Kick-off memo: servo motor for a robot wrist

An arm builder needs one motor that can drive any of the three wrist axes of its industrial robot, so that it stocks a single spare. We will make it: a 400 W AC servo motor with holding brake, resolver and helical pinion. Volume is 10,000 a year, and works cost should stay below €250.

**Ratings.** 1.27 N m at 3,000 rpm, 3.8 N m peak and 5,000 rpm at most, from a three-phase 200 V class inverter that gives up to 9 A. If power fails or a wire breaks, the motor must hold 1.5 times its rated torque. The brake supply is 24 V DC and can sag by 10 %.

**Fit.**
- The wrist has a 38 H7 bore, 12 mm deep, in a flat face. A 44 x 2 mm O-ring lies between that face and the motor.
- Four M5 threads sit on a 70 mm circle. Their screws go in from the motor's rear.
- The pocket is 62 mm square. One side is open to 47 mm from the shaft axis.
- There is 140 mm behind the face. Mass is 2 kg at most.
- The wheel needs 13 teeth, normal module 1.25, pressure angle 20°, right-hand helix 20° and a 19.2 mm tip circle. The teeth lie 33.5 to 45 mm in front of the face.

**Surroundings.** Gear oil stands in front of the motor and must stay there. The rear is under the arm's covers, in still air of up to 40 °C.

**Cables.** Power ends in the controller's six-way plug, feedback in a nine-way D-sub. The power cable must be replaceable without opening the motor, and a tug on it must not reach the connections.

We are a small-motor works. We have no gear grinder and won't buy one for this job.

The designer's answer:

**1. What the wheel does to the shaft**

Thirteen teeth of module 1.25 at 20° give a pitch circle of 17.29 mm. At 3.8 N m the teeth carry 2 x 3,800 / 17.29 = 440 N round, 170 N outward and 160 N along the shaft, which reverses with the torque. This acts 39 mm in front of the face, so the pinion is overhung.

The fixed bearing therefore goes as far forward as it can: a 6002, nearly all within the flange. A 608 near the rear floats under a wave washer. With 96 mm between them, the front one carries about 690 N and the rear one 220 N. The 6002 bears some 2.8 kN at rest, and turning under this peak load it lasts (5,600 / 690)³ = 530 million turns.

**2. Three housings in one line**

One deep cast cup would hold everything, but over 102 mm a draft of 1° a side adds 3.6 mm to the bore, all to be turned away. I split the body instead: a die-cast flange, an extruded middle and a die-cast rear housing. Milling the ends from solid would need no dies, but at 10,000 a year the cost aim decides for casting.

Aluminium follows from the mass limit. The three housings weigh about 0.33 kg; in steel they would weigh 0.96 kg and take the motor to 2.3 kg.

Both ends enter the middle on spigots 0.03 mm tight, so both bearing seats are centred without play. The brake sits behind the stator, away from any oil that passes the seal. The body is 59 mm square with fluted corners, which leave 0.55 mm beside the 8.5 mm heads of the M5 screws.

**3. A 19 mm pinion in front of a 15 mm seal**

A pinion in one piece with the shaft saves a joint. But its 19.2 mm head passes neither a 15 mm bearing nor a 15 mm seal, and one bad tooth scraps the rotor. So the pinion is separate, and is pressed in after the seal.

Its 11 mm stem goes 24 mm into the shaft. At the shaft's mouth it bends with 13.9 N m / 131 mm³ = 106 MPa; the edge of a press fit stands about 180. At the loosest fit, 0.013 mm tight, the front land alone grips with about 57 MPa x 283 mm² x 0.12 x 5.5 mm = 10.6 N m, against 3.8 needed.

Without a gear grinder, the teeth stay as hobbed and case hardened. The stem is ground between the centres used for hobbing, so that teeth and stem share an axis.

**4. Torque from a 54 mm stator**

A distributed winding runs smoothly, but its end turns cross each other and take length and copper. I choose twelve tooth coils and ten magnet poles. The coils are needle wound, 54 turns of 0.5 mm wire each, and an etched ring joins them in star.

The stack is 37.8 mm long and the air gap 0.4 mm. I estimate 1.27 N m at 2.7 A and 3.8 N m at 9 A. Copper loss at rated load is 3 x 2.7² x 2.56 Ω = 56 W with the copper at 100 °C, and about 63 W at 140 °C. With no fan, I expect the winding to rise about 100 K, hence class H insulation.

At 5,000 rpm each 6 g magnet pulls outward with 0.006 x 0.0129 x 524² = 21 N. Epoxy and a glass-fibre wrap hold it.

**5. A steel stator in hot aluminium**

The housing may reach 110 °C. Aluminium then outgrows steel by 54 x 11e-6 x 90 = 0.054 mm, while the cold fit is 0.02 to 0.13 mm tight. Shrinking alone won't do, so the housing goes on over a retaining compound good for 175 °C. Gasket, grommet and lead bush are silicone, because nitrile stops at about 100 °C.

**6. Holding with the power off**

Springs close the brake and a 24 V coil opens it, so a broken brake wire also holds the arm. If a motor or resolver wire breaks, the controller must cut the brake's current, which the arm builder has yet to confirm. Six springs of 30 N press a disc with two linings: 180 N x 0.4 x 2 x 15.6 mm = 2.2 N m. One lining would give 1.1 N m, below the 1.9 required.

The armature moves 0.15 mm. Hot and at 21.6 V, I estimate that the coil still pulls across 0.26 mm, which leaves 0.1 mm for wear. Spacers graded by 0.01 mm set the gap. The disc slides on a square hub with 0.1 mm of play.

**7. Resolver and seals**

A bought size 15 resolver sits in a turned can behind the rear bearing. Three clamps let the can turn to the commutation angle before they are tightened. Its seat is turned in the same chucking as the bearing's.

A fluororubber lip seal keeps the oil in front. The O-ring lies in a groove 1.5 mm deep, which squeezes its cord by a quarter.

**8. A cable that comes off**

Five crimped splices and an earth screw lie under a moulded cover on the housing. Two screws open it. Its jaw and a toothed saddle each bite 0.6 mm into the jacket. The earth core lies in a loop and comes taut last. The motor's own leads lie in a window that is open to the rear, so none is threaded.

**Making**

- Flange, rear housing: A380, die cast, seats turned.
- Stator housing: 6063-T6, extruded, sawn, bored, anodised. The earth seat stays bare.
- Laminations: M270-35A, 0.35 mm, from progressive dies that interlock 108 sheets into a pack.
- Shaft: 42CrMo4, turned and milled, seal land hardened, seats ground.
- Pinion: 16MnCr5, turned, hobbed, case hardened, stem ground.
- Brake yoke, disc, hub and resolver can: free-cutting steel, turned.
- Armature, brake end plate, bearing retainer: DC01, blanked; the brake's two are ground.
- Spacers: stainless bar, ground to length. Springs: coiled. Balance rings: blanked brass.
- Insulators: PPS-GF40; cover and saddle: PBT-GF30; all injection moulded.
- Gasket: die cut. Grommet and window bush: pressed silicone. Connection ring: etched FR4 board.
- Bought: bearings, seal, magnets, resolver kit, brake coil, linings, plugs, screws.

**Assembly**

1. Fit insulators and liners to the stator pack, wind it, wedge the slots, solder the ring and varnish.
2. Shrink the housing over the stator.
3. Build the rotor on its shaft: first balance ring, core, magnets, second balance ring, wrap, brake hub.
4. Fit the front bearing and retainer in the flange, then rotor, circlip, seal and pinion.
5. Put shim, wave washer, bearing and brake into the rear housing, and screw this to the stator housing.
6. Back the rear bearing's inner ring, turn the pinion until the hub finds the disc, and press on pinion and flange together, so that the balls carry nothing.
7. Fit the resolver, set its angle and clamp it.
8. Lay gasket and saddle, push the grommet onto the cable and lay it in, fix the earth, splice the leads and close the cover.

For a new cable, the cover comes off, the earth screw comes out and the splices are cut away. A brake change means pulling the rear end off the shaft with its bearing.

**Check against the brief**

- 1.27 and 3.8 N m, 3,000 and 5,000 rpm, within 9 A: to be tested.
- Holding 1.9 N m: met by calculation, 2.2 N m new and about 2.15 with the linings worn by 0.1 mm. Each spring must then still give 25.5 of its 29 N when hot; its drawing has to demand that.
- Release at 21.6 V: to be tested hot.
- Pocket and open side: met by the motor's body, 60 mm square of 62, and 41.1 mm of 47 from the axis over the cover. The cable leaves the cover forwards, 39 mm behind the face; its bend there is to be tested in the arm.
- Length behind the face: met, 123.8 of 140 mm.
- Mass: met, 1.7 of 2 kg.
- Bore, O-ring, M5 circle and tooth data: met by a 38 h7 pilot, a 44 mm groove, holes on 70 mm and the 13 teeth asked for, 33.5 to 45 mm ahead. The boss goes 10 mm into the 12 mm bore.
- Oil kept in front: to be tested.
- Still air at 40 °C: to be tested. At 110 °C the housing sheds only 0.03 m² x 12 W/m²K x 70 K = 25 W of more than 70 W. The arm builder must say whether the wrist's face can take the rest; if not, the stack must grow into the 16 mm left behind it, and the rated torque must fall if that is too little. The cable's jacket must also be proved at the housing's heat.
- Plugs: met, six-way for power and nine-way D-sub for feedback.
- Cable change: not met yet, and still to be tested. The motor stays shut, but each splice that is cut away takes about 5.5 mm of the motor's own lead, and the shortest has only about 5 mm free between window and splice. Before release, these leads must be lengthened by 5.5 mm for each change that they are to allow. How many changes that is has to be settled, and a path found for the slack between splices, cable cores, earth screw and the cover's roof; the model still has the short ones.
- Tug on the cable: to be tested.
- €250: not costed; dies, bought parts and labour must be priced before release. Die casting, extrusion, interlocked packs and needle winding serve it.
- No gear grinder: met, at the price of more noise and tooth error than ground flanks give.

Weak spots still open: the braked shaft rocks by about 1.2°, which the arm builder must judge; the brake has only 0.1 mm of wear, so its emergency stops must be counted; the hot stator relies on its compound, whose grip must be proved at 110 °C; and no sensor watches the winding, which needs a thermistor on the D-sub's free ways unless the controller's overload trip proves enough.

design.py (build123d, millimetres) builds the pieces and their assembly, and ends with product, the parts list, where each made piece names the folder of its shop programs. Its other words: bodies: what moves as one, the first standing still; joins: how the copies of a body hold; joints: a tree, each at 0 in the pose drawn; after: joints that move first; flexible: thin and springy; stops: copies that meet at the end of a range; springs: their two ends; cables: drawn only; order: each copy with the way it comes from, and how far; show: about six seconds of the product at work; stands: false if it is held, hung or bolted down; mounted: what a wall, door or bench holds; part_of: the larger machine; in_place: wound, tied or threaded where it sits; yearly: how many are made in a year; spec: the ratings, loads, sizes and flows of such a product; drives: what moves each axis; tolerances: datums, sizes and fits that matter, by piece. Part 1 of 3:

FILE: design.py
"""Wrist servo motor of an industrial robot: 60 mm frame, 400 W, with spring brake, resolver and helical pinion.

Round pieces are built about their own z axis, with +z toward the pinion and +y toward the cable cover.
"""
import math

from build123d import *


# ---- Fits; a clearance comes off the inner piece
SLIP = 0.03  # small seats that slide together
PILOT_PLAY = 0.06  # the brake's pilot, with room for plating
CENTRING = 0.01  # h6 and h7 pilots, which centre the pinion in the wrist and the resolver on the shaft
HUB_GRIP, HUB_BAND = 0.025, (-0.006, 0)  # an r5 seat in the brake hub's H7 bore
STEM_GRIP = 0.035  # the pinion's h6 stem in the shaft's H6 bore
SPIGOT_GRIP = 0.03  # both end housings are tapped in, and so centre the rotor without play
CORE_GRIP = 0.04  # over a knurl
SHRINK, SHRINK_BAND = 0.09, (-0.04, 0.04)  # the stator's pack in the housing's H7 bore
BEARING_GRIP = 0.006  # k5 seats
LEAD_IN = 0.5
EDGE = 0.3
FINE_EDGE = 0.2  # at the O-ring's groove, and beside narrow lands

# ---- Front flange (origin: the mounting face)
FRAME = 60
FLANGE_T = 6
FLANGE_ACROSS_CORNERS = 80
FLANGE_CORNER_R = 2
FLANGE_DRAFT = 1.5
MOUNT_PCD, MOUNT_HOLE = 70, 5.8  # for M5
PILOT_D, PILOT_H = 38, 4.5  # h7, for the 38 H7 bore of the wrist
BOSS_D, BOSS_H = 37.5, 10
O_GROOVE_ID, O_GROOVE_OD, O_GROOVE_DEPTH = 44, 50, 1.5  # for the arm's O-ring, 2 mm cord
SEAL_D, SEAL_OD, SEAL_W = 15, 30, 7  # DIN 3760
SEAL_LAND_D = SEAL_D - SLIP  # the bearing passes without scoring it
SEAL_SEAT, SEAL_NOSE_D, SEAL_RAMP = 7.3, 13, 2  # depth of its bore, and the ramp that lifts its lip
FLANGE_LIP_D = 24
FRONT_BEARING = (15, 32, 9, 20.4)  # 6002: bore, outside, width, inner ring
HUB_BACK = -8.5  # rear face of spigot and hub
BEARING_NIP = 0.1  # the bearing stands proud by its width tolerance, so that the retainer presses it
FRONT_SPIGOT_D = 53
FLANGE_POCKET_R, FLANGE_POCKET_FLOOR = (18.8, 24.4), -4  # cored out
FLANGE_BOSS_D = 7.6
RETAINER_PCD, RETAINER_ANGLES = 40, (90, 210, 330)
RETAINER_ID, RETAINER_OD, RETAINER_T = 28.5, 47, 1.5
TIE_PCD, TIE_ANGLES = 60, (60, 150, 240, 330)
M3_CLEAR, M3_CORE, M3_HEAD_BORE, M3_HEAD_SINK = 3.4, 2.5, 6, 3.2
M25_CLEAR, M25_CORE, M4_CORE = 2.9, 2.05, 3.3
RETAINER_THREAD, RETAINER_DRILL = 5.2, 6  # depths
STOCK, GATE_STOCK = 0.4, 0.6  # on cast faces that are machined
CORE_DRAFT, CAST_R = 3, 0.6

# ---- Stator housing (origin: its front face)
BODY = 59
BODY_FLAT = 38.6
BODY_ROUND_D = 60.4
SHOULDER_R, FLUTE_R = 2, 3
HOUSING_L = 61
EXTRUDED_BORE = 52
STATOR_OD = 54
STACK_DEPTH = 11.6  # from the front face to the stator's shoulder
FRONT_THREAD, REAR_THREAD, TAP_RUNOUT = 6.5, 8, 1.5  # depths
WINDOW_W, WINDOW_L, WINDOW_R = 9.6, 5.6, 3  # open to the rear, so that the leads are laid in and not threaded
WINDOW_BUSH_T, WINDOW_BUSH_DEPTH, WINDOW_BUSH_BACK = 0.9, 2.4, 0.7  # it ends short of the joint, clear of the gasket
COVER_AT, COVER_SCREW_Y = 45.5, 13.3
EARTH_AT, EARTH_Y = 54.4, -11.8

# ---- Rear housing (origin: its joint face)
REAR_L = 41
REAR_DRAFT, REAR_EDGE_R = 1, 0.8
REAR_SPIGOT_H = 2
BRAKE_ROOM_D, BRAKE_ROOM_DRAFT, REAR_WALL = 51, 1.6, 4.5
YOKE_SEAT_DEPTH, YOKE_PILOT_H = 29, 2.5
REAR_POCKET_R, REAR_RIB_W = (13.9, 24), 6.6
REAR_BEARING = (8, 22, 7, 12.5)  # 608: bore, outside, width, inner ring
REAR_SEAT_DEPTH, REAR_LIP_D = 38, 20  # the lip is wider than the resolver's rotor
SHIM_ID, SHIM_OD, SHIM_T = 17.8, 21.8, 0.3
WAVE_ID, WAVE_OD, WAVE_T, WAVE_H = 17.8, 21.6, 0.3, 1.2
NOTCH_W, NOTCH_DEPTH = 7.2, 3
YOKE_SCREW_ANGLES, YOKE_SCREW_SINK = (75, 195, 315), 5.3
DOWEL_D, DOWEL_L, DOWEL_PROUD, DOWEL_ANGLE = 4, 8, 2, 135  # ISO 2338; clocks the brake
DOWEL_HOLE, DOWEL_HOLE_DEPTH = 4.2, 2.5
CLAMP_PCD, CLAMP_ANGLES = 44, (15, 135, 255)
CLAMP_THREAD, CLAMP_DRILL = 5.5, 6.5  # depths

# ---- Stator and rotor: 12 tooth coils in star and 10 poles give 1.27 N m at 2.7 A and 3.8 N m at 9 A
# A coil's side has 19.7 mm2 beside the needle's lane, and 54 turns of 0.5 wire (0.56 over the enamel) fill 68% of it.
# The rated current loses 56 W in the copper at 100 C; the winding rises about 100 K, and is insulated to class H.
SHEET, SHEETS = 0.35, 108
STACK = SHEET * SHEETS
SLOTS, POLES = 12, 10
STATOR_BORE, SLOT_BOTTOM_R, SLOT_CORNER_R = 30, 24.8, 0.7
TOOTH_W, SHOE_BACK, SHOE_ROOT_R, SLOT_MOUTH = 3.8, 15.9, 0.3, 2
NEEDLE_LANE = 1.5  # stays free down the middle of each slot, for a winding needle 1.2 wide
PUNCH_R = 0.2
PEG_R, PEG_HOLE, PEG_D, PEG_L, PEG_ANGLES = 25.3, 1.4, 1.3, 2, (15, 135, 255)
INTERLOCK_D, INTERLOCK_H = 1.2, 0.2  # half-sheared studs, by which the die stacks the sheets into a pack
STATOR_INTERLOCKS, ROTOR_INTERLOCKS = (2 * PEG_R, range(45, 360, 60)), (19, range(0, 360, 72))  # circle, angles
LINER_T, WEDGE_T, WEDGE_W = 0.2, 0.25, 4
CAP_T, CAP_OD, CAP_ID = 2.5, 52.4, 30.3  # its thickness is the creepage from the end turns to the iron
CAP_RIM_W, CAP_H, CAP_LIP_T, CAP_LIP_W, CAP_LIP_H = 1.4, 6.5, 1, 3.6, 4.8
CAP_GATE_SINK = 0.4  # a flat on the rim, where the gate's vestige stays clear of the housing's bore
MOULD_DRAFT, MOULD_R = 1, 0.4
COIL_START, COIL_PLAY = 16.4, 0.05
TAIL_R, TAIL_ANGLE, TAIL_D, TAIL_PROUD = 21.25, 7, 0.6, 0.8
RING_ID, RING_OD, RING_T = 31, 52.4, 1.2
TAIL_HOLE, LEAD_HOLE = 0.8, 1.2
LEAD_PAD_R, LEAD_PAD_ANGLES = 17.3, {"U": 62, "V": 98, "W": 132}
CORE_BORE, CORE_OD = 15, 22.8
NIB_W, NIB_H = 0.75, 0.6
MAGNET_T, MAGNET_ARC, GLUE_LINE = 3, 31.5, 0.02
MAGNET_L = 37.3  # shorter than the lowest pack, which the die counts to within half a sheet
WRAP_T = 0.2
BALANCE_D, BALANCE_T = 28.5, 3

# ---- Brake: six springs of 30 N on two linings of 15.6 mm mean radius hold 2.2 N m at a friction of 0.4
# Hot and at 21.6 V, the coil pulls across 0.26. The spacers are graded to set the gap within 0.01, which leaves 0.1 for wear.
BRAKE_D, BRAKE_BORE, BRAKE_PCD = 48, 12, 41
YOKE_L, YOKE_RELIEF = 19.5, 1  # the relief clears the bearing's inner ring
POCKET_R, POCKET_DEPTH, POTTING = (11.5, 17.4), 16, 0.1
LEAD_SLOT_W, LEAD_NOTCH_R = 5.2, 19
SPRING_ANGLES, SPACER_ANGLES = range(0, 360, 60), (30, 150, 270)
SPRING_D, SPRING_WIRE, SPRING_COILS, SPRING_FREE = 4.2, 0.8, 9, 14.7
SPRING_HOLE, SPRING_DEPTH = 4.5, 12
YOKE_THREAD, YOKE_DRILL, DOWEL_DRILL, DOWEL_CHIP_ROOM = 6.2, 7.4, 3.8, 1
BRAKE_GAP, ARMATURE_T, DISC_T, PLATE_T = 0.15, 3.8, 3, 1.9
SPRING_L = SPRING_DEPTH + BRAKE_GAP
SPACER_D, SPACER_BORE, SPACER_L = 4.5, 2.7, BRAKE_GAP + ARMATURE_T + DISC_T
GUIDE_D, BLANK_R = 4.6, 1
DISC_D, LINING_ID, LINING_T, LINING_PILOT_H, LINING_PLAY = 35, 27, 0.8, 0.3, 0.2
DISC_BOSS_D, DISC_L, DISC_MOUTH_D, DISC_CORNER_R = 24, 6.5, 21.5, 2
DISC_PLAY = 0.1  # across the flats; with the play of the armature's guides, the braked shaft rocks by about 1.2 degrees
PLATE_BORE = 25.5
HUB_SQUARE, HUB_SQUARE_L, HUB_D, HUB_L, HUB_BORE, HUB_CLEAR = 16, 7, 20, 11, 10, 0.8
KEY_W, KEY_L, KEY_IN_SHAFT, KEY_IN_HUB = 3, 10, 1.8, 1.4  # DIN 6885 A

# ---- Resolver, size 15 (origin: the can's foot)
CAN_D, CAN_L = 37, 17.8
CAN_FOOT, CAN_GROOVE_W, CAN_GROOVE_D, CAN_PROUD = 2.3, 1.6, 35, 0.3
CAN_BORE, CAN_STEP_D, CAN_BOTTOM, CAN_HOLE = 33, 31.5, 1, 19
BUSH_AT, BUSH_D, BUSH_BORE, BUSH_HEAD_D, BUSH_HEAD_H = 6.8, 4, 3, 5.4, 0.8
KIT_SINK = 1  # the resolver stands back from the foot: room for the shaft's tolerances and growth
CLAMP_T, CLAMP_W, CLAMP_HEEL = 1.5, 7, 1.4
TRANSFORMER_L, TRANSFORMER_WALL, TRANSFORMER_COIL = 3.8, 0.8, 3
RESOLVER_CORE = (7.8, 12)  # from the transformer's face
RESOLVER_BORE, RESOLVER_GAP, RESOLVER_YOKE = 20, 0.3, 1.8
RESOLVER_TEETH, RESOLVER_POLES, RESOLVER_TOOTH, RESOLVER_SHOE, RESOLVER_TURNS = 14, 8, 1.6, 0.8, 1.2
SLEEVE_D, SLEEVE_END = 11.5, 13.5

# ---- Shaft and pinion
# The pinion's stem keeps the neck's diameter inside the shaft and is case hardened: at peak torque it bends with 106 MPa at the shaft's mouth
NECK_D, NOSE_END = 11, 11
SHANK_L, SHANK_LANDS, SHANK_RELIEF = 24, (8.5, 4.5), 0.3  # it grips before and behind the bearing, whose seat stays at size
SHANK_DRILL, SHANK_DRILL_DEPTH = 9, 25
SHOULDER_D, WAIST_D, WAIST_RELIEF = 18, 13, 0.1
CLIP_GROOVE_D, CLIP_GROOVE_W, CLIP_T, CLIP_MARGIN = 14.3, 1.1, 1, 1.2  # DIN 471 15 x 1
CLIP_LUG, CLIP_BACK, CLIP_LUG_W, CLIP_GAP, CLIP_HOLE = 3.6, 2.2, 3.4, 3.3, 1.7
END_THREAD, END_DRILL, END_CENTRE_D = 8, 10, 5  # M4 in the rear end: depths, and the centre's cone
END_DRAW = 0.5  # the shaft ends short of the resolver's rotor, so that the screw's flange clamps this
END_SCREW_L, END_SCREW_FLANGE = 6, (9.4, 0.8)  # ISO 7380-2 M4: length; flange's diameter and thickness
FLAT_AT, FLAT_FROM = 3.4, 8  # clocks the resolver's rotor: from the axis, and from the transformer's face
CENTRE_D = 3
COLLAR_AT, COLLAR_D, COLLAR_L, NECK_R = 5, 13.5, 3.5, 0.5
PINION_L, FACE_W = 34, 11.5  # from the shaft's nose to the tip, and of the teeth
MODULE, TEETH, HELIX, PRESSURE_ANGLE, BACKLASH = 1.25, 13, 20, 20, 0.06
PITCH_D = MODULE * TEETH / math.cos(math.radians(HELIX))
ROOT_D = PITCH_D - 2.5 * MODULE
TIP_D = 19.2  # the tips are shortened

# ---- Cable cover (origin: under the middle between its screws; x toward the pinion, z up)
COVER_REAR, COVER_FRONT, COVER_W, COVER_H = -17.5, 13, 34.4, 10.8
COVER_SKIRT, COVER_TOP_REAR, COVER_TOP_W, COVER_FRONT_LEAN = 4.3, -10, 31, 0.6
COVER_WALL = 2
COVER_NOTCH_W, COVER_SEAT = 6.8, 5
COVER_BOSS_WALL, COVER_STOP_D = 1.6, 5.6  # the stops round the screws land on the housing
CABLE_D, CABLE_H, CABLE_SLOT = 6.4, 4.2, 6.8
GROMMET_W, GROMMET_L, GROMMET_BORE, GROMMET_SQUEEZE, GROMMET_RIB = 11, 4.6, 6, 0.9, 1.4
# Cord grip: beside its screws, the cover's jaw presses the jacket onto the two teeth of a saddle
GRIP_AT, GRIP_BITE, GRIP_R, JAW_T = 2.2, 0.6, 3.4, 1.4
SADDLE_W, SADDLE_L, SADDLE_TOOTH = 11, 4, 1.2
SADDLE_PEG_D, SADDLE_PEG_L, SADDLE_PEG_Y, SADDLE_HOLE, SADDLE_HOLE_DEPTH = 2, 1.4, 4.2, 2.1, 1.6
GASKET_T, GASKET_FITTED, GASKET_PROUD, GASKET_WEB, GASKET_HOLE = 1, 0.8, 0.7, 3.2, 5.8
LUG_D, LUG_HOLE, LUG_T, LUG_NECK, LUG_BARREL_D, LUG_BARREL_L, LUG_TURN = 5.5, 3.2, 0.7, 3.4, 3.2, 3.6, 125
LOCK_WASHER = (3.6, 6.2, 0.8)  # DIN 127 B for M3, pressed flat: bore, outside, thickness

# ---- Leads
CORE_D, BRAKE_CORE_D, SIGNAL_D = 1.6, 1.3, 0.8
PHASE_LEAD_D, BRAKE_LEAD_D = 1.2, 0.9  # 0.5 and 0.14 mm2 in ETFE, from stator and brake to the splices
SPLICE_W, SPLICE_L, SPLICE_BORE, SPLICE_WALL, SPLICE_DEPTH, SPLICE_CRIMP = 2.2, 6.6, 2.8, 0.25, 2, 5.5
PLUG_PITCH, PLUG_L, PLUG_W, PLUG_H, PLUG_CAVITY, PLUG_WEB = 4.14, 21, 12.8, 8.8, 3.3, 10
PLUG_SKIRT_L, PLUG_RAIL, PLUG_WING_T, PLUG_WING_H, PLUG_WING_L = 10.5, 1.6, 0.9, 5.2, 16.5
PLUG_RIM, PLUG_KEY_W, PLUG_KEY_DEPTH, PLUG_KEYED_WAYS = 0.6, 3.8, 0.3, (1, 2, 3)
CONTACT_D, CONTACT_PIN_D = 2.4, 1.4
DSUB_L, DSUB_W, DSUB_T, DSUB_HOLES, DSUB_HOLE = 30.8, 12.5, 0.9, 25, 3.1  # DE-9, IEC 60807-3
DSUB_NOSE, DSUB_BACK, DSUB_BODY = (17.8, 9.2, 5.9), (19.3, 10.7, 2.8), (16.6, 7.6, 10)
DSUB_SHEET, DSUB_PITCH, DSUB_ROWS, DSUB_PIN_D = 0.4, 2.77, 2.84, 1
DSUB_DIMPLE_D, DSUB_DIMPLE_PITCH, DSUB_DIMPLE_AT, DSUB_BEAD = 2, 3.6, 4.8, 0.6
DSUB_FITTED = (1, 2, 3, 6, 7, 8)  # the other ways stay empty
GLASS_SLEEVE_D, GLASS_SLEEVE_BORE, GLASS_SLEEVE_BOW, GLASS_SLEEVE_ARC = 4.8, 4, 230, 14
SHRINK_D, SHRINK_NOSE_D, SHRINK_NOSE_L, SHRINK_WALL = 7.6, 6.4, 6, 0.5
FLAG_W, FLAG_L, FLAG_T = 17, 15.5, 0.3
MARKER_D, MARKER_L = 3, 6

# ---- Stations along the shaft, from the mounting face
AXIS_H = FRAME / 2
JOINT = -FLANGE_T - HOUSING_L
BACK = JOINT - REAR_L
STACK_FRONT = -FLANGE_T - STACK_DEPTH
STACK_BACK = STACK_FRONT - STACK
RING_BACK = STACK_BACK - CAP_H - RING_T
BEARING_BACK = HUB_BACK - BEARING_NIP
BEARING_FRONT = BEARING_BACK + FRONT_BEARING[2]
SEAL_BACK = BOSS_H - SEAL_SEAT
YOKE_BACK = JOINT - YOKE_SEAT_DEPTH
YOKE_FACE = YOKE_BACK + YOKE_L
DISC_BACK = YOKE_FACE + BRAKE_GAP + ARMATURE_T
PLATE_BACK = YOKE_FACE + SPACER_L
BRAKE_HUB_BACK = DISC_BACK + HUB_CLEAR
KEY_AT = BRAKE_HUB_BACK + HUB_L / 2
REAR_BEARING_BACK = JOINT - REAR_SEAT_DEPTH + SHIM_T + WAVE_H
CAN_RECESS = CAN_FOOT - CAN_PROUD  # the foot stands proud, so that the clamps bear on it
CAN_AT = BACK + CAN_RECESS
KIT_AT = CAN_AT - KIT_SINK
END_SCREW_AT = KIT_AT - SLEEVE_END
FLAT_START = KIT_AT - FLAT_FROM
SHAFT_END = END_SCREW_AT + END_DRAW
TOP = AXIS_H + BODY / 2
COVER_X = -FLANGE_T - COVER_AT
CABLE_RISE = GASKET_FITTED + CABLE_H  # of its axis over the housing

BOTTOM = (Align.CENTER, Align.CENTER, Align.MIN)


def tan(degrees):
    return math.tan(math.radians(degrees))


def polar(radius, degrees):
    return radius * math.cos(math.radians(degrees)), radius * math.sin(math.radians(degrees))


def circle_of(pcd, angles, z=0):
    return [(*polar(pcd / 2, a), z) for a in angles]


def half_section(corners):
    """What is revolved about z: corners are (diameter, z), or (diameter, z, fillet radius)."""
    with BuildSketch() as sketch:
        Polygon(*[(c[0] / 2, c[1]) for c in corners], align=None)
        for d, z, radius in (c for c in corners if len(c) > 2):
            fillet(sketch.vertices().sort_by_distance((d / 2, z))[0], radius)
    return Plane.XZ * sketch.sketch


def ring(inside, outside, length):
    with BuildPart() as part:
        with BuildSketch():
            Circle(outside / 2)
            Circle(inside / 2, mode=Mode.SUBTRACT)
        extrude(amount=length)
    return part.part


def tapped_hole(size, core, thread, drilled):
    """A blind tapped or reamed hole down from z = 0, with the drill's point."""
    with BuildPart() as hole:
        revolve(half_section([(0, 0), (size, 0), (size, -thread), (core, -thread), (core, -drilled), (0, -drilled - core / 2 / tan(70))]), Axis.Z)
    return hole.part


def upward(places):
    """The places, turned over for holes that are drilled from behind."""
    return [Location(p, (180, 0, 0)) for p in places]


# ---------------------------------------------------------------- Housings

def flange_outline():
    with BuildSketch() as sketch:
        Rectangle(FRAME, FRAME)
        Circle(FLANGE_ACROSS_CORNERS / 2, mode=Mode.INTERSECT)
        fillet(sketch.vertices(), FLANGE_CORNER_R)
    return sketch.sketch


def cored_pockets(radii, ribs, mouth, floor):
    """What the die's core leaves hollow between the evenly spaced ribs of a ring: drafted, and rounded in every corner."""
    with BuildSketch() as plan:
        Circle(radii[1])
        Circle(radii[0], mode=Mode.SUBTRACT)
        add(ribs, mode=Mode.SUBTRACT)
    one = plan.faces().sort_by(Axis.X)[0]
    with BuildPart() as pocket:
        extrude(Pos(0, 0, mouth) * one.fillet_2d(2 * CAST_R, one.vertices()), floor - mouth)
        draft(pocket.faces().filter_by(Axis.Z, reverse=True), Plane((0, 0, mouth), z_dir=(0, 0, floor - mouth)), CORE_DRAFT)
        fillet(pocket.edges().filter_by_position(Axis.Z, floor - 0.01, floor + 0.01), CAST_R)
    with BuildPart() as pockets:
        with PolarLocations(0, len(plan.faces())):
            add(pocket.part)
    return pockets.part


def flange_casting():
    """The flange as it leaves the die, with stock on all that is turned."""
    rear, plate, front = HUB_BACK - STOCK, -FLANGE_T - GATE_STOCK, BOSS_H + STOCK
    lean, outer_lean = 2 * tan(CORE_DRAFT), 2 * tan(FLANGE_DRAFT)
    seal, bearing, lip = (d - 2 * STOCK for d in (SEAL_OD, FRONT_BEARING[1], FLANGE_LIP_D))
    with BuildSketch() as bosses:
        with Locations(*circle_of(sum(FLANGE_POCKET_R), RETAINER_ANGLES)):
            Circle(FLANGE_BOSS_D / 2)
    with BuildPart() as casting:
        extrude(Pos(0, 0, -FLANGE_T) * flange_outline(), FLANGE_T + STOCK, taper=FLANGE_DRAFT)
        extrude(Pos(0, 0, -FLANGE_T) * flange_outline(), -GATE_STOCK)
        boss, spigot = PILOT_D + 2 * STOCK, FRONT_SPIGOT_D + 2 * STOCK
        revolve(half_section([(0, rear), (spigot, rear), (spigot + lean * (plate - rear), plate, CAST_R), (FRAME - 2, plate), (FRAME - 2, STOCK), (boss + outer_lean * front, STOCK, CAST_R), (boss, front), (0, front)]), Axis.Z)
        seal_floor, bearing_floor = SEAL_BACK + STOCK, BEARING_FRONT - STOCK
        revolve(half_section([(0, rear), (bearing, rear), (bearing - lean * (bearing_floor - rear), bearing_floor, CAST_R), (lip - lean * (seal_floor - bearing_floor), bearing_floor),
                              (lip, seal_floor), (seal - lean * (front - seal_floor), seal_floor, CAST_R), (seal, front), (0, front)]), Axis.Z, mode=Mode.SUBTRACT)
        add(cored_pockets(FLANGE_POCKET_R, bosses.sketch, rear, FLANGE_POCKET_FLOOR), mode=Mode.SUBTRACT)
    return casting.part


def make_front_flange():
    far, spigot, seat = 2 * FRAME, FRONT_SPIGOT_D + SPIGOT_GRIP, FRONT_BEARING[1]
    with BuildPart() as flange:
        add(flange_casting())
        # turned from the front: boss, pilot, mounting face and O-ring groove
        revolve(half_section([(0, BOSS_H), (BOSS_D - 2 * LEAD_IN, BOSS_H), (BOSS_D, BOSS_H - LEAD_IN), (BOSS_D, PILOT_H + LEAD_IN), (PILOT_D - CENTRING, PILOT_H), (PILOT_D - CENTRING, 0),
                              (O_GROOVE_ID - 2 * FINE_EDGE, 0), (O_GROOVE_ID, -FINE_EDGE), (O_GROOVE_ID, -O_GROOVE_DEPTH), (O_GROOVE_OD, -O_GROOVE_DEPTH), (O_GROOVE_OD, -FINE_EDGE),
                              (O_GROOVE_OD + 2 * FINE_EDGE, 0), (far, 0), (far, far), (0, far)]), Axis.Z, mode=Mode.SUBTRACT)
        # turned from behind: joint face and spigot
        revolve(half_section([(0, HUB_BACK), (spigot - 2 * LEAD_IN, HUB_BACK), (spigot, HUB_BACK + LEAD_IN), (spigot, -FLANGE_T), (far, -FLANGE_T), (far, -far), (0, -far)]), Axis.Z, mode=Mode.SUBTRACT)
        for z in (0, -FLANGE_T):
            chamfer(flange.faces().filter_by_position(Axis.Z, z - 0.01, z + 0.01).sort_by(SortBy.AREA)[-1].outer_wire().edges(), EDGE)
        # seats of bearing and seal
        revolve(half_section([(0, HUB_BACK), (seat + 2 * LEAD_IN, HUB_BACK), (seat, HUB_BACK + LEAD_IN), (seat, BEARING_FRONT), (FLANGE_LIP_D, BEARING_FRONT), (FLANGE_LIP_D, SEAL_BACK),
                              (SEAL_OD, SEAL_BACK), (SEAL_OD, BOSS_H - 2 * LEAD_IN), (SEAL_OD + 2 * EDGE, BOSS_H), (0, BOSS_H)]), Axis.Z, mode=Mode.SUBTRACT)
        with PolarLocations(MOUNT_PCD / 2, 4, 45):
            CounterSinkHole(MOUNT_HOLE / 2, MOUNT_HOLE / 2 + EDGE, FLANGE_T, 90)
        with Locations(*circle_of(TIE_PCD, TIE_ANGLES)):
            CounterBoreHole(M3_CLEAR / 2, M3_HEAD_BORE / 2, M3_HEAD_SINK, FLANGE_T)
            CounterSinkHole(M3_HEAD_BORE / 2, M3_HEAD_BORE / 2 + FINE_EDGE, M3_HEAD_SINK, 90)
        with Locations(*upward(circle_of(RETAINER_PCD, RETAINER_ANGLES, HUB_BACK))):
            add(tapped_hole(2.5, M25_CORE, RETAINER_THREAD, RETAINER_DRILL), mode=Mode.SUBTRACT)
    return flange.part


def body_outline():
    """The section of both housings: a square with fluted corners that clear the mounting screws."""
    with BuildSketch() as sketch:
        Circle(BODY_ROUND_D / 2)
        Rectangle(BODY, BODY, mode=Mode.INTERSECT)
        Rectangle(BODY, BODY_FLAT)
        Rectangle(BODY_FLAT, BODY)
        fillet(sketch.vertices().filter_by(lambda v: math.hypot(v.X, v.Y) < BODY_ROUND_D / 2 + 0.1), FLUTE_R)
        fillet(sketch.vertices().filter_by(lambda v: math.hypot(v.X, v.Y) > math.hypot(BODY, BODY_FLAT) / 2 - 0.1), SHOULDER_R)
    return sketch.sketch


# across and along the housing's top: two cover screws and the earth screw
TOP_HOLES = [(-COVER_SCREW_Y, -COVER_AT), (COVER_SCREW_Y, -COVER_AT), (EARTH_Y, -EARTH_AT)]
SADDLE_HOLES = [(side * SADDLE_PEG_Y, GRIP_AT - COVER_AT) for side in (-1, 1)]


def make_stator_housing():
    top = Plane(origin=(0, BODY / 2, 0), x_dir=(1, 0, 0), z_dir=(0, 1, 0))
    with BuildPart() as housing:
        extrude(body_outline(), -HOUSING_L)
        chamfer(housing.faces().filter_by(Axis.Z).edges(), EDGE)
        revolve(half_section([(0, 0), (FRONT_SPIGOT_D + 2 * EDGE, 0), (FRONT_SPIGOT_D, -EDGE), (FRONT_SPIGOT_D, -STACK_DEPTH), (STATOR_OD, -STACK_DEPTH),
                              (STATOR_OD, EDGE - HOUSING_L), (STATOR_OD + 2 * EDGE, -HOUSING_L), (0, -HOUSING_L)]), Axis.Z, mode=Mode.SUBTRACT)
        with Locations(*circle_of(TIE_PCD, TIE_ANGLES)):
            add(tapped_hole(3, M3_CORE, FRONT_THREAD, FRONT_THREAD + TAP_RUNOUT), mode=Mode.SUBTRACT)
        with Locations(*upward(circle_of(TIE_PCD, TIE_ANGLES, -HOUSING_L))):
            add(tapped_hole(3, M3_CORE, REAR_THREAD, REAR_THREAD + TAP_RUNOUT), mode=Mode.SUBTRACT)
        with BuildSketch(top):
            with Locations((0, HOUSING_L)):
                RectangleRounded(WINDOW_W, 2 * WINDOW_L, WINDOW_R)
            with Locations(*[(x, -z) for x, z in TOP_HOLES]):
                Circle(3 / 2)
        extrude(amount=-BODY / 4, mode=Mode.SUBTRACT)
        with BuildSketch(top):
            with Locations(*[(x, -z) for x, z in SADDLE_HOLES]):
                Circle(SADDLE_HOLE / 2)
        extrude(amount=-SADDLE_HOLE_DEPTH, mode=Mode.SUBTRACT)
    return housing.part


def rear_casting():
    """The rear housing as it leaves the die, with stock on all that is turned."""
    mouth, floor, seat = REAR_SPIGOT_H + STOCK, REAR_WALL - REAR_L, STOCK - YOKE_SEAT_DEPTH
    lean, pilot = 2 * tan(CORE_DRAFT), YOKE_PILOT_H - YOKE_SEAT_DEPTH
    spigot, bearing, lip, recess = STATOR_OD + 2 * STOCK, REAR_BEARING[1] - 2 * STOCK, REAR_LIP_D - 2 * STOCK, CAN_D - 2 * STOCK
    seat_floor, recess_floor = STOCK - REAR_SEAT_DEPTH, CAN_RECESS - STOCK - REAR_L
    step, yoke = BRAKE_ROOM_D - 2 * tan(BRAKE_ROOM_DRAFT) * (mouth - pilot), BRAKE_D - 2 * STOCK
    with BuildSketch() as ribs:
        with Locations(*[Rot(0, 0, a) for a in (*YOKE_SCREW_ANGLES, *CLAMP_ANGLES)]):
            Rectangle(BRAKE_D, REAR_RIB_W, align=(Align.MIN, Align.CENTER))
    with BuildPart() as room:
        revolve(half_section([(0, mouth), (BRAKE_ROOM_D, mouth), (step, pilot, CAST_R), (yoke, pilot), (yoke - lean * (pilot - seat), seat, CAST_R), (bearing, seat),
                              (bearing - lean * (seat - seat_floor), seat_floor, EDGE), (lip, seat_floor), (lip - lean * (seat_floor - recess_floor), recess_floor),
                              (recess - lean * CAN_RECESS, recess_floor, CAST_R), (recess, -REAR_L), (0, -REAR_L)]), Axis.Z)
        add(cored_pockets(REAR_POCKET_R, ribs.sketch, pilot, floor))
    with BuildPart() as notch:
        with BuildSketch(Plane.XY.offset(NOTCH_DEPTH - REAR_L)):
            with Locations(Vector(polar(TIE_PCD / 2, TIE_ANGLES[0])) + (0, NOTCH_W / 2)):
                SlotCenterToCenter(NOTCH_W, NOTCH_W, rotation=90)
        extrude(amount=-NOTCH_DEPTH, taper=-CORE_DRAFT)
    with BuildPart() as casting:
        extrude(body_outline(), REAR_L, dir=(0, 0, -1), taper=REAR_DRAFT)
        fillet(casting.faces().sort_by(Axis.Z)[0].edges(), REAR_EDGE_R)
        extrude(body_outline(), GATE_STOCK)
        Cone(spigot / 2 + lean * mouth / 2, spigot / 2, mouth, align=BOTTOM)
        add(room.part, mode=Mode.SUBTRACT)
        with PolarLocations(0, len(TIE_ANGLES)):
            add(notch.part, mode=Mode.SUBTRACT)
    return casting.part


def make_rear_housing():
    far, spigot, seat, pilot = 2 * FRAME, STATOR_OD + SPIGOT_GRIP, REAR_BEARING[1] + SLIP / 2, YOKE_PILOT_H - YOKE_SEAT_DEPTH
    with BuildPart() as housing:
        add(rear_casting())
        # joint face and spigot
        revolve(half_section([(0, REAR_SPIGOT_H), (spigot - 2 * EDGE, REAR_SPIGOT_H), (spigot, REAR_SPIGOT_H - EDGE), (spigot, 0), (far, 0), (far, far), (0, far)]), Axis.Z, mode=Mode.SUBTRACT)
        # seats of brake, bearing and resolver
        revolve(half_section([(0, pilot), (BRAKE_D + 2 * EDGE, pilot), (BRAKE_D, pilot - EDGE), (BRAKE_D, -YOKE_SEAT_DEPTH), (seat + 2 * LEAD_IN, -YOKE_SEAT_DEPTH), (seat, -YOKE_SEAT_DEPTH - LEAD_IN),
                              (seat, -REAR_SEAT_DEPTH), (REAR_LIP_D, -REAR_SEAT_DEPTH), (REAR_LIP_D, CAN_RECESS - REAR_L), (CAN_D, CAN_RECESS - REAR_L), (CAN_D, EDGE - REAR_L), (CAN_D + 2 * EDGE, -REAR_L),
                              (0, -REAR_L)]), Axis.Z, mode=Mode.SUBTRACT)
        with Locations((0, STATOR_OD / 2, 0)):  # the brake's leads lie in a gap of the spigot
            Box(WINDOW_W, WINDOW_W, REAR_SPIGOT_H, align=BOTTOM, mode=Mode.SUBTRACT)
        with Locations(*circle_of(BRAKE_PCD, [DOWEL_ANGLE], -YOKE_SEAT_DEPTH)):
            Hole(DOWEL_HOLE / 2, DOWEL_HOLE_DEPTH)
        with Locations(*circle_of(TIE_PCD, TIE_ANGLES)):
            Hole(M3_CLEAR / 2, REAR_L)
        with Locations(*upward(circle_of(BRAKE_PCD, YOKE_SCREW_ANGLES, -REAR_L))):
            CounterBoreHole(M3_CLEAR / 2, M3_HEAD_BORE / 2, YOKE_SCREW_SINK, REAR_L - YOKE_SEAT_DEPTH)
        with Locations(*upward(circle_of(CLAMP_PCD, CLAMP_ANGLES, -REAR_L))):
            add(tapped_hole(2.5, M25_CORE, CLAMP_THREAD, CLAMP_DRILL), mode=Mode.SUBTRACT)
    return housing.part


def make_bearing_retainer():
    with BuildPart() as retainer:
        with BuildSketch():
            Circle(RETAINER_OD / 2)
            Circle(RETAINER_ID / 2, mode=Mode.SUBTRACT)
            with Locations(*circle_of(RETAINER_PCD, RETAINER_ANGLES)):
                Circle(M25_CLEAR / 2, mode=Mode.SUBTRACT)
        extrude(amount=RETAINER_T)
    return retainer.part


# ---------------------------------------------------------------- Stator

def slot_half_width(along, inset):
    """Of the slot that lies on +x, narrowed by inset."""
    return along * tan(180 / SLOTS) - (TOOTH_W / 2 + inset) / math.cos(math.pi / SLOTS)


def slot_outline(inset=0.0, mouth=SLOT_MOUTH):
    """The slot on +x, narrowed by inset, with an opening of that width between the tooth shoes."""
    side = [(x, slot_half_width(x, inset)) for x in (SHOE_BACK + inset, STATOR_OD)]
    with BuildSketch() as sketch:
        Polygon(*[(x, -y) for x, y in side], *reversed(side), align=None)
        Circle(SLOT_BOTTOM_R - inset, mode=Mode.INTERSECT)
        fillet(sketch.vertices().filter_by(lambda v: v.X > SHOE_BACK + TOOTH_W), SLOT_CORNER_R - inset)
        fillet(sketch.vertices().filter_by(lambda v: v.X < SHOE_BACK + TOOTH_W), SHOE_ROOT_R - inset)
        if mouth:
            with Locations((SHOE_BACK, 0)):
                Rectangle(2 * SLOT_MOUTH, mouth)
    return sketch.sketch


def toothed_ring(outside, bore):
    with BuildSketch() as sketch:
        Circle(outside / 2)
        Circle(bore / 2, mode=Mode.SUBTRACT)
        with PolarLocations(0, SLOTS):
            add(slot_outline(), mode=Mode.SUBTRACT)
    return sketch.sketch


def interlocked_sheet(outline, interlocks, first):
    """A lamination with studs above and pits below; the first of a pack has holes there, and so parts it from the pack before."""
    with BuildPart() as sheet:
        extrude(outline, SHEET)
        with Locations(*circle_of(*interlocks)):
            Cylinder(INTERLOCK_D / 2, SHEET if first else INTERLOCK_H, align=BOTTOM, mode=Mode.SUBTRACT)
        if not first:
            with Locations(*circle_of(*interlocks, SHEET)):
                Cylinder(INTERLOCK_D / 2, INTERLOCK_H, align=BOTTOM)
    return sheet.part


def stator_outline():
    with BuildSketch() as sketch:
        add(toothed_ring(STATOR_OD + SHRINK, STATOR_BORE))
        fillet(sketch.vertices().filter_by(lambda v: math.hypot(v.X, v.Y) < math.hypot(SHOE_BACK, SLOT_MOUTH / 2) + 0.01), PUNCH_R)
        with Locations(*circle_of(2 * PEG_R, PEG_ANGLES)):
            Circle(PEG_HOLE / 2, mode=Mode.SUBTRACT)
    return sketch.sketch


def make_stator_lamination():
    return interlocked_sheet(stator_outline(), STATOR_INTERLOCKS, first=False)


def make_stator_end_lamination():
    return interlocked_sheet(stator_outline(), STATOR_INTERLOCKS, first=True)


def make_insulator():
    """Covers one end of the stack; the coils lie between its rim and its lips."""
    lean, rim, flat = 2 * tan(MOULD_DRAFT) * (CAP_H - CAP_T), CAP_OD - 2 * CAP_RIM_W, CAP_OD / 2 - CAP_GATE_SINK
    with BuildPart() as insulator:
        extrude(toothed_ring(CAP_OD, CAP_ID), CAP_T)
        revolve(half_section([(CAP_OD, CAP_T), (CAP_OD - lean, CAP_H), (rim + lean, CAP_H), (rim, CAP_T)]), Axis.Z)
        with BuildSketch(Plane.XZ):  # the gate's flat
            Polygon((flat, 0), (CAP_OD, 0), (CAP_OD, CAP_H), (flat - lean / 2, CAP_H), (flat, CAP_T), align=None)
        extrude(amount=CAP_OD / 2, both=True, mode=Mode.SUBTRACT)
        with BuildSketch(Plane.XY.offset(CAP_T)):
            with PolarLocations(CAP_ID / 2 + 0.05 + CAP_LIP_T / 2, SLOTS, 180 / SLOTS):
                RectangleRounded(CAP_LIP_T, CAP_LIP_W, EDGE)
        extrude(amount=CAP_LIP_H - CAP_T, taper=MOULD_DRAFT)
        with Locations(*upward(circle_of(2 * PEG_R, PEG_ANGLES))):
            Cone(PEG_D / 2, PEG_D / 2 - PEG_L * tan(MOULD_DRAFT), PEG_L, align=BOTTOM)
    return insulator.part


def make_slot_liner():
    """Lines the slot through both insulators, and is folded under the tooth shoes and past their tips."""
    with BuildPart() as liner:
        with BuildSketch():
            add(slot_outline(mouth=0))
            add(slot_outline(LINER_T, NEEDLE_LANE), mode=Mode.SUBTRACT)
        extrude(amount=STACK / 2 + CAP_T, both=True)
    return liner.part


def make_slot_wedge():
    """A strip folded to a T and pushed in after winding: its head laps the liner and shuts the slot, its stem parts the two coils."""
    with BuildPart() as wedge:
        with BuildSketch():
            with Locations((SHOE_BACK + LINER_T, 0)):
                Rectangle(WEDGE_T, WEDGE_W, align=(Align.MIN, Align.CENTER))
                Rectangle(SLOT_BOTTOM_R - SHOE_BACK - 2 * LINER_T - COIL_PLAY, 2 * WEDGE_T, align=(Align.MIN, Align.CENTER))
        extrude(amount=STACK / 2 + CAP_T, both=True)
    return wedge.part


def make_coil():
    """The winding on the tooth that lies on +x, with its two ends standing out toward -z.

    Round the stator from +x, the coils are wound right, left, left, right, left, right, right, left, right, left, left, right.
    """
    wide, long = TOOTH_W + 2 * (LINER_T + COIL_PLAY), STACK + 2 * (CAP_T + COIL_PLAY)
    with BuildPart() as coil:
        for radius in (COIL_START, SLOT_BOTTOM_R):
            thick = radius * tan(180 / SLOTS) - NEEDLE_LANE / 2 / math.cos(math.pi / SLOTS) - wide / 2
            with BuildSketch(Plane.YZ.offset(radius)):
                RectangleRounded(wide + 2 * thick, long + 2 * thick, thick + COIL_PLAY)
        loft(ruled=True)
        Cylinder(SLOT_BOTTOM_R - LINER_T - COIL_PLAY, 2 * STACK, rotation=(0, 0, 180), mode=Mode.INTERSECT)
        with BuildSketch():  # the tooth, which flares into the slots' corners
            Rectangle(STATOR_OD, wide)
            with Locations((SLOT_BOTTOM_R - SLOT_CORNER_R, 0)):
                Trapezoid(wide + 4 * SLOT_CORNER_R, 2 * SLOT_CORNER_R, 45, rotation=90, align=(Align.CENTER, Align.MAX))
        extrude(amount=long / 2, both=True, mode=Mode.SUBTRACT)
        with BuildSketch(Plane.XY.offset(-long / 2 - TAIL_D)):
            with Locations(*circle_of(2 * TAIL_R, (-TAIL_ANGLE, TAIL_ANGLE))):
                Circle(TAIL_D / 2)
        extrude(amount=long / 2 + TAIL_D - STACK / 2 - CAP_H - RING_T - TAIL_PROUD)
    return coil.part


TOOTH_ANGLES = [(k + 0.5) * 360 / SLOTS for k in range(SLOTS)]


def make_connection_ring():
    with BuildPart() as board:
        with BuildSketch():
            Circle(RING_OD / 2)
            Circle(RING_ID / 2, mode=Mode.SUBTRACT)
            with Locations(*circle_of(2 * TAIL_R, [a + side * TAIL_ANGLE for a in TOOTH_ANGLES for side in (-1, 1)])):
                Circle(TAIL_HOLE / 2, mode=Mode.SUBTRACT)
            with Locations(*circle_of(2 * LEAD_PAD_R, LEAD_PAD_ANGLES.values())):
                Circle(LEAD_HOLE / 2, mode=Mode.SUBTRACT)
        extrude(amount=RING_T)
    return board.part


# ---------------------------------------------------------------- Rotor

def shaft_profile():
    """(diameter, z) from the nose to the rear end; z = 0 lies level with the mounting face."""
    front, rear = FRONT_BEARING[0] + BEARING_GRIP, REAR_BEARING[0] + BEARING_GRIP
    clip, core, hub = BEARING_FRONT + CLIP_GROOVE_W, CORE_BORE + CORE_GRIP, HUB_BORE + HUB_GRIP
    waist, sleeve, shoulder = HUB_BORE - WAIST_RELIEF, REAR_BEARING[0] - CENTRING, REAR_BEARING_BACK + REAR_BEARING[2]
    core_end = STACK_BACK - BALANCE_T - LEAD_IN
    return {
        "seal land": [(SEAL_NOSE_D, NOSE_END), (SEAL_LAND_D, NOSE_END - SEAL_RAMP), (SEAL_LAND_D, clip + CLIP_MARGIN + LEAD_IN)],
        "clip land": [(front, clip + CLIP_MARGIN), (front, clip)],
        "clip groove": [(CLIP_GROOVE_D, clip), (CLIP_GROOVE_D, BEARING_FRONT)],
        "front seat": [(front, BEARING_FRONT), (front, BEARING_BACK)],
        "shoulder": [(SHOULDER_D, BEARING_BACK), (SHOULDER_D, STACK_FRONT + BALANCE_T)],
        "core seat": [(core, STACK_FRONT + BALANCE_T), (core, core_end), (core - 2 * EDGE, core_end - 2 * LEAD_IN)],
        "waist": [(WAIST_D, core_end - 2 * LEAD_IN), (WAIST_D, BRAKE_HUB_BACK + HUB_L)],
        "hub seat": [(hub, BRAKE_HUB_BACK + HUB_L), (hub, BRAKE_HUB_BACK)],
        "brake passage": [(waist, BRAKE_HUB_BACK - LEAD_IN), (waist, shoulder)],
        "rear seat": [(rear, shoulder), (rear, REAR_BEARING_BACK)],
        "extension": [(sleeve, REAR_BEARING_BACK - LEAD_IN), (sleeve, SHAFT_END + EDGE), (sleeve - 2 * EDGE, SHAFT_END)],
    }


def make_shaft():
    outside = [p for stretch in shaft_profile().values() for p in stretch]
    seat, drilled = NOSE_END - SHANK_L, NOSE_END - SHANK_DRILL_DEPTH  # the pinion bottoms on the seat
    with BuildPart() as shaft:
        revolve(half_section([*outside, (END_CENTRE_D, SHAFT_END), (0, SHAFT_END + END_CENTRE_D / 2 / tan(30)), (0, drilled - SHANK_DRILL / 2 / tan(70)), (SHANK_DRILL, drilled), (SHANK_DRILL, seat),
                              (NECK_D, seat), (NECK_D, NOSE_END - EDGE), (NECK_D + 2 * EDGE, NOSE_END)]), Axis.Z)
        with Locations(*upward([(0, 0, SHAFT_END)])):
            add(tapped_hole(4, M4_CORE, END_THREAD, END_DRILL), mode=Mode.SUBTRACT)
        with BuildSketch(Plane.YZ.offset(HUB_BORE / 2 - KEY_IN_SHAFT)):
            with Locations((0, KEY_AT)):
                SlotOverall(KEY_L, KEY_W, rotation=90)
        extrude(amount=HUB_BORE, mode=Mode.SUBTRACT)
        with Locations((FLAT_AT, 0, FLAT_START)):
            Box(SHOULDER_D, SHOULDER_D, FLAT_START - SHAFT_END, align=(Align.MIN, Align.CENTER, Align.MAX), mode=Mode.SUBTRACT)
    return shaft.part


def rotor_outline():
    with BuildSketch() as sketch:
        Circle(CORE_OD / 2)
        with PolarLocations(CORE_OD / 2, POLES, 180 / POLES):
            Rectangle(2 * NIB_H, NIB_W)  # nibs space the magnets
        fillet(sketch.vertices().filter_by(lambda v: math.hypot(v.X, v.Y) > CORE_OD / 2 + NIB_H / 2), PUNCH_R)
        Circle(CORE_BORE / 2, mode=Mode.SUBTRACT)
    return sketch.sketch


def make_rotor_lamination():
    return interlocked_sheet(rotor_outline(), ROTOR_INTERLOCKS, first=False)


def make_rotor_end_lamination():
    return interlocked_sheet(rotor_outline(), ROTOR_INTERLOCKS, first=True)


def make_magnet():
    inner, outer = CORE_OD + 2 * GLUE_LINE, CORE_OD + 2 * MAGNET_T
    with BuildPart() as magnet:
        revolve(half_section([(inner, 0), (outer, 0), (outer, MAGNET_L), (inner, MAGNET_L)]).rotate(Axis.Z, -MAGNET_ARC / 2), Axis.Z, MAGNET_ARC)
    return magnet.part


def make_balance_ring():
    """One at each end of the core: it ends the magnets, and takes the drillings that balance the rotor."""
    return ring(CORE_BORE, BALANCE_D, BALANCE_T)


def make_magnet_wrap():
    return ring(CORE_OD + 2 * (MAGNET_T + GLUE_LINE), CORE_OD + 2 * (MAGNET_T + WRAP_T), MAGNET_L)


def pinion_profile():
    """(diameter, z) of the turned blank; z = 0 lies level with the shaft's nose."""
    shank, teeth, collar = NECK_D + STEM_GRIP, PINION_L - FACE_W, COLLAR_AT + COLLAR_L
    front, rear = -SHANK_LANDS[0], SHANK_LANDS[1] - SHANK_L
    return {
        "rear land": [(shank - 2 * EDGE, -SHANK_L), (shank, 2 * LEAD_IN - SHANK_L), (shank, rear)],
        "relief": [(shank - SHANK_RELIEF, rear + 2 * LEAD_IN), (shank - SHANK_RELIEF, front - 2 * LEAD_IN)],
        "front land": [(shank, front), (shank, COLLAR_AT, NECK_R)],
        "collar": [(COLLAR_D - 2 * LEAD_IN, COLLAR_AT), (COLLAR_D, COLLAR_AT + LEAD_IN), (COLLAR_D, collar - LEAD_IN), (COLLAR_D - 2 * LEAD_IN, collar)],
        "neck": [(NECK_D, collar, NECK_R), (NECK_D, teeth, NECK_R)],
        "head": [(TIP_D, teeth), (TIP_D, PINION_L - EDGE), (TIP_D - 2 * EDGE, PINION_L)],
    }


def tooth_gaps():
    """The gaps between the involute teeth, square to the axis."""
    angle = math.atan(tan(PRESSURE_ANGLE) / math.cos(math.radians(HELIX)))
    base, involute = PITCH_D / 2 * math.cos(angle), lambda a: math.tan(a) - a
    half_gap = math.degrees(math.pi / 2 / TEETH + BACKLASH / PITCH_D - involute(angle))  # on the base circle
    radii = [base + (TIP_D / 2 + EDGE - base) * k / 5 for k in range(6)]
    flank = [polar(r, half_gap + math.degrees(involute(math.acos(base / r)))) for r in radii]
    root, knee = polar(ROOT_D / 2, 0.6 * half_gap), polar(ROOT_D / 2 + 0.3 * MODULE, half_gap)
    with BuildSketch() as gap:
        with BuildLine():
            for side in (1, -1):
                Spline(*[(x, side * y) for x, y in (root, knee, *flank)])
            for x, y in (root, flank[-1]):
                Line((x, y), (x, -y))
        make_face()
    return gap.sketch.face()


def make_pinion():
    twist = math.degrees(FACE_W * tan(HELIX) / (PITCH_D / 2))
    start, past = PINION_L - FACE_W, 0.1
    gap = Solid.extrude_linear_with_rotation(Location((0, 0, start - past * FACE_W), (0, 0, -past * twist)) * tooth_gaps(), (0, 0, start), (0, 0, FACE_W * (1 + 2 * past)), twist * (1 + 2 * past))
    with BuildPart() as pinion:
        outside = [p for stretch in pinion_profile().values() for p in stretch]
        centre = CENTRE_D / 2 / tan(30)
        revolve(half_section([(0, centre - SHANK_L), (CENTRE_D, -SHANK_L), *outside, (CENTRE_D, PINION_L), (0, PINION_L - centre)]), Axis.Z)
        with PolarLocations(0, TEETH, 180 / TEETH):
            add(gap, mode=Mode.SUBTRACT)
    return pinion.part

# ---------------------------------------------------------------- Brake

def make_brake_yoke():
    outside, floor = BRAKE_D - PILOT_PLAY, YOKE_L - POCKET_DEPTH
    with BuildPart() as yoke:
        revolve(half_section([(BRAKE_BORE, YOKE_RELIEF), (BRAKE_BORE + 2 * YOKE_RELIEF, 0), (outside - 2 * LEAD_IN, 0), (outside, LEAD_IN), (outside, YOKE_L - EDGE), (outside - 2 * EDGE, YOKE_L),
                              (BRAKE_BORE, YOKE_L)]), Axis.Z)
        with BuildSketch(Plane.XY.offset(floor)):
            Circle(POCKET_R[1])
            with Locations((0, POCKET_R[0] + LEAD_SLOT_W / 2)):
                Rectangle(LEAD_SLOT_W, BRAKE_D, align=(Align.CENTER, Align.MIN))
            Circle(POCKET_R[0], mode=Mode.SUBTRACT)
        extrude(amount=POCKET_DEPTH, mode=Mode.SUBTRACT)
        with Locations(*circle_of(BRAKE_PCD, SPRING_ANGLES, YOKE_L)):
            Hole(SPRING_HOLE / 2, SPRING_DEPTH)
        with Locations(*circle_of(BRAKE_PCD, SPACER_ANGLES, YOKE_L)):
            add(tapped_hole(2.5, M25_CORE, YOKE_THREAD, YOKE_DRILL), mode=Mode.SUBTRACT)
        with Locations(*upward(circle_of(BRAKE_PCD, YOKE_SCREW_ANGLES))):
            add(tapped_hole(3, M3_CORE, YOKE_THREAD, YOKE_DRILL), mode=Mode.SUBTRACT)
        with Locations(*upward(circle_of(BRAKE_PCD, [DOWEL_ANGLE]))):
            add(tapped_hole(DOWEL_D, DOWEL_DRILL, DOWEL_L - DOWEL_PROUD, DOWEL_L - DOWEL_PROUD + DOWEL_CHIP_ROOM), mode=Mode.SUBTRACT)
    return yoke.part


def make_brake_coil():
    return ring(2 * (POCKET_R[0] + POTTING), 2 * (POCKET_R[1] - POTTING), POCKET_DEPTH - LEAD_IN)


def notched_disc(bore):
    """The outline of the brake's plates, with a notch for the leads."""
    with BuildSketch() as sketch:
        Circle(BRAKE_D / 2)
        with PolarLocations(LEAD_NOTCH_R + LEAD_SLOT_W, 1, 90):
            SlotOverall(2 * LEAD_SLOT_W, LEAD_SLOT_W, mode=Mode.SUBTRACT)
        fillet(sketch.vertices().filter_by(lambda v: math.hypot(v.X, v.Y) > BRAKE_D / 2 - 0.01 and abs(v.Y) > 0.01), BLANK_R)
        Circle(bore / 2, mode=Mode.SUBTRACT)
    return sketch.sketch


def make_brake_armature():
    with BuildPart() as armature:
        extrude(notched_disc(BRAKE_BORE), ARMATURE_T)
        with Locations(*circle_of(BRAKE_PCD, SPACER_ANGLES, ARMATURE_T)):
            Hole(GUIDE_D / 2)
    return armature.part


def make_brake_plate():
    with BuildPart() as plate:
        extrude(notched_disc(PLATE_BORE), PLATE_T)
        with Locations(*circle_of(BRAKE_PCD, SPACER_ANGLES, PLATE_T)):
            Hole(M25_CLEAR / 2)
    return plate.part


def disc_profile():
    """(diameter, z) round the outside of the steel carrier, from its back; z = 0 is the face of the rear lining."""
    pilot, back, front = LINING_ID - LINING_PLAY, LINING_T, DISC_T - LINING_T
    return {
        "back": [(pilot, back - LINING_PILOT_H), (pilot, back), (DISC_D, back)],
        "front": [(DISC_D, front), (pilot, front), (pilot, front + LINING_PILOT_H), (DISC_BOSS_D, front + LINING_PILOT_H), (DISC_BOSS_D, DISC_L - EDGE), (DISC_BOSS_D - 2 * EDGE, DISC_L)],
        "mouth": [(DISC_MOUTH_D, DISC_L), (HUB_SQUARE - LEAD_IN, DISC_L - (DISC_MOUTH_D - HUB_SQUARE + LEAD_IN) / 2 * tan(30))],
    }


def make_friction_disc():
    """Carries a lining on each face; its boss slides on the hub's square, which a cone leads in."""
    with BuildPart() as disc:
        revolve(half_section([(HUB_SQUARE - LEAD_IN, LINING_T - LINING_PILOT_H), *[p for stretch in disc_profile().values() for p in stretch]]), Axis.Z)
        with BuildSketch():
            RectangleRounded(HUB_SQUARE, HUB_SQUARE, DISC_CORNER_R)
        extrude(amount=DISC_L, mode=Mode.SUBTRACT)
    return disc.part


def make_brake_lining():
    return ring(LINING_ID, DISC_D, LINING_T)


def make_brake_hub():
    with BuildPart() as hub:
        revolve(half_section([(HUB_BORE + 2 * EDGE, 0), (HUB_D - 2 * LEAD_IN, 0), (HUB_D, LEAD_IN), (HUB_D, HUB_L), (HUB_BORE + 2 * LEAD_IN, HUB_L), (HUB_BORE, HUB_L - LEAD_IN), (HUB_BORE, EDGE)]), Axis.Z)
        with BuildSketch():
            Circle(HUB_D)
            Rectangle(HUB_SQUARE - DISC_PLAY, HUB_SQUARE - DISC_PLAY, rotation=45, mode=Mode.SUBTRACT)
        extrude(amount=HUB_SQUARE_L, mode=Mode.SUBTRACT)
        with BuildSketch():
            Rectangle(HUB_BORE / 2 + KEY_IN_HUB, KEY_W, align=(Align.MIN, Align.CENTER))
        extrude(amount=HUB_L, mode=Mode.SUBTRACT)
    return hub.part


def make_brake_spring():
    return ring(SPRING_D - 2 * SPRING_WIRE, SPRING_D, SPRING_L)


def make_brake_spacer():
    return ring(SPACER_BORE, SPACER_D, SPACER_L)


# ---------------------------------------------------------------- Resolver (z runs to the rear, from the can's foot or the transformer's face)

def make_resolver_can():
    outside, groove_end, step = CAN_D - CENTRING, CAN_FOOT + CAN_GROOVE_W, KIT_SINK + RESOLVER_CORE[1]
    with BuildPart() as can:
        revolve(half_section([(CAN_BORE + 2 * EDGE, 0), (outside - 2 * EDGE, 0), (outside, EDGE), (outside, CAN_FOOT), (CAN_GROOVE_D, CAN_FOOT), (CAN_GROOVE_D, groove_end), (outside, groove_end),
                              (outside, CAN_L - LEAD_IN), (outside - 2 * LEAD_IN, CAN_L), (CAN_HOLE, CAN_L), (CAN_HOLE, CAN_L - CAN_BOTTOM), (CAN_STEP_D, CAN_L - CAN_BOTTOM),
                              (CAN_STEP_D, step), (CAN_BORE, step), (CAN_BORE, EDGE)]), Axis.Z)
        with BuildSketch(Plane.XZ):
            with Locations((0, BUSH_AT)):
                Circle(BUSH_D / 2)
        extrude(amount=-CAN_D, mode=Mode.SUBTRACT)
    return can.part


def make_resolver_clamp():
    """Its nose, toward -x, reaches into the can's groove; its heel stands on the housing."""
    with BuildPart() as clamp:
        with BuildSketch() as sketch:
            Rectangle(CLAMP_PCD / 2, CLAMP_W, align=(Align.MAX, Align.CENTER))
            Circle(CLAMP_W / 2)
            with Locations((-CLAMP_PCD / 2, 0)):
                Circle(CAN_GROOVE_D / 2 + 0.1, mode=Mode.SUBTRACT)
            fillet(sketch.vertices().filter_by(lambda v: v.X < -1), CLAMP_T / 2)
            Circle(M25_CLEAR / 2, mode=Mode.SUBTRACT)
        extrude(amount=CLAMP_T)
        with BuildSketch():
            Circle(CLAMP_W / 2)
            with Locations((CLAMP_W / 2, 0)):
                Rectangle(2 * CLAMP_HEEL, CLAMP_W, mode=Mode.INTERSECT)
        extrude(amount=CLAMP_T + CAN_PROUD)
    return clamp.part


def make_lead_bush():
    wall = (CAN_D - CAN_BORE) / 2
    with BuildPart() as bush:
        revolve(half_section([(BUSH_BORE, -wall), (BUSH_D - 2 * GLUE_LINE, -wall), (BUSH_D - 2 * GLUE_LINE, 0), (BUSH_HEAD_D, 0), (BUSH_HEAD_D, BUSH_HEAD_H, EDGE), (BUSH_BORE, BUSH_HEAD_H)]), Axis.Z)
    return bush.part


def resolver_teeth(count, root, tip):
    """Teeth from radius root to radius tip, each with a pole shoe."""
    shoe = (tip, tip + math.copysign(RESOLVER_SHOE, root - tip))
    with BuildSketch() as sketch:
        Circle(max(shoe))
        Circle(min(shoe), mode=Mode.SUBTRACT)
        with PolarLocations(tip, count, 180 / count):
            Rectangle(4 * RESOLVER_SHOE, RESOLVER_TOOTH, mode=Mode.SUBTRACT)
        with PolarLocations((root + sum(shoe) / 2) / 2, count):
            Rectangle(abs(root - tip), RESOLVER_TOOTH - 0.1)
    return sketch.sketch


def resolver_coils(count, inner, outer, thick):
    """A coil on each tooth between two radii, joined by a ring of wires on the side of the foot."""
    start, end = RESOLVER_CORE
    with BuildPart() as coil:
        with BuildSketch(Plane.YZ.offset(inner)):
            with Locations((0, (start + end) / 2)):
                RectangleRounded(RESOLVER_TOOTH + 2 * thick, end - start + 2 * RESOLVER_TURNS, thick)
                Rectangle(RESOLVER_TOOTH, end - start, mode=Mode.SUBTRACT)
        extrude(amount=outer - inner)
    with BuildPart() as coils:
        with PolarLocations(0, count):
            add(coil.part)
        with Locations((0, 0, TRANSFORMER_L + EDGE)):
            add(ring(2 * inner + 1, 2 * outer - 0.5, start - RESOLVER_TURNS - TRANSFORMER_L))
    return coils.part


def make_resolver_stator():
    start, end = RESOLVER_CORE
    outside = CAN_BORE - GLUE_LINE
    with BuildPart() as stator:
        with BuildSketch(Plane.XY.offset(start)):
            Circle(outside / 2)
            Circle(CAN_BORE / 2 - RESOLVER_YOKE, mode=Mode.SUBTRACT)
            add(resolver_teeth(RESOLVER_TEETH, CAN_BORE / 2 - RESOLVER_YOKE + EDGE, RESOLVER_BORE / 2))
        extrude(amount=end - start)
    return stator.part


def make_resolver_stator_coils():
    return resolver_coils(RESOLVER_TEETH, RESOLVER_BORE / 2 + RESOLVER_SHOE + 0.1, CAN_BORE / 2 - RESOLVER_YOKE - EDGE, 1.2)
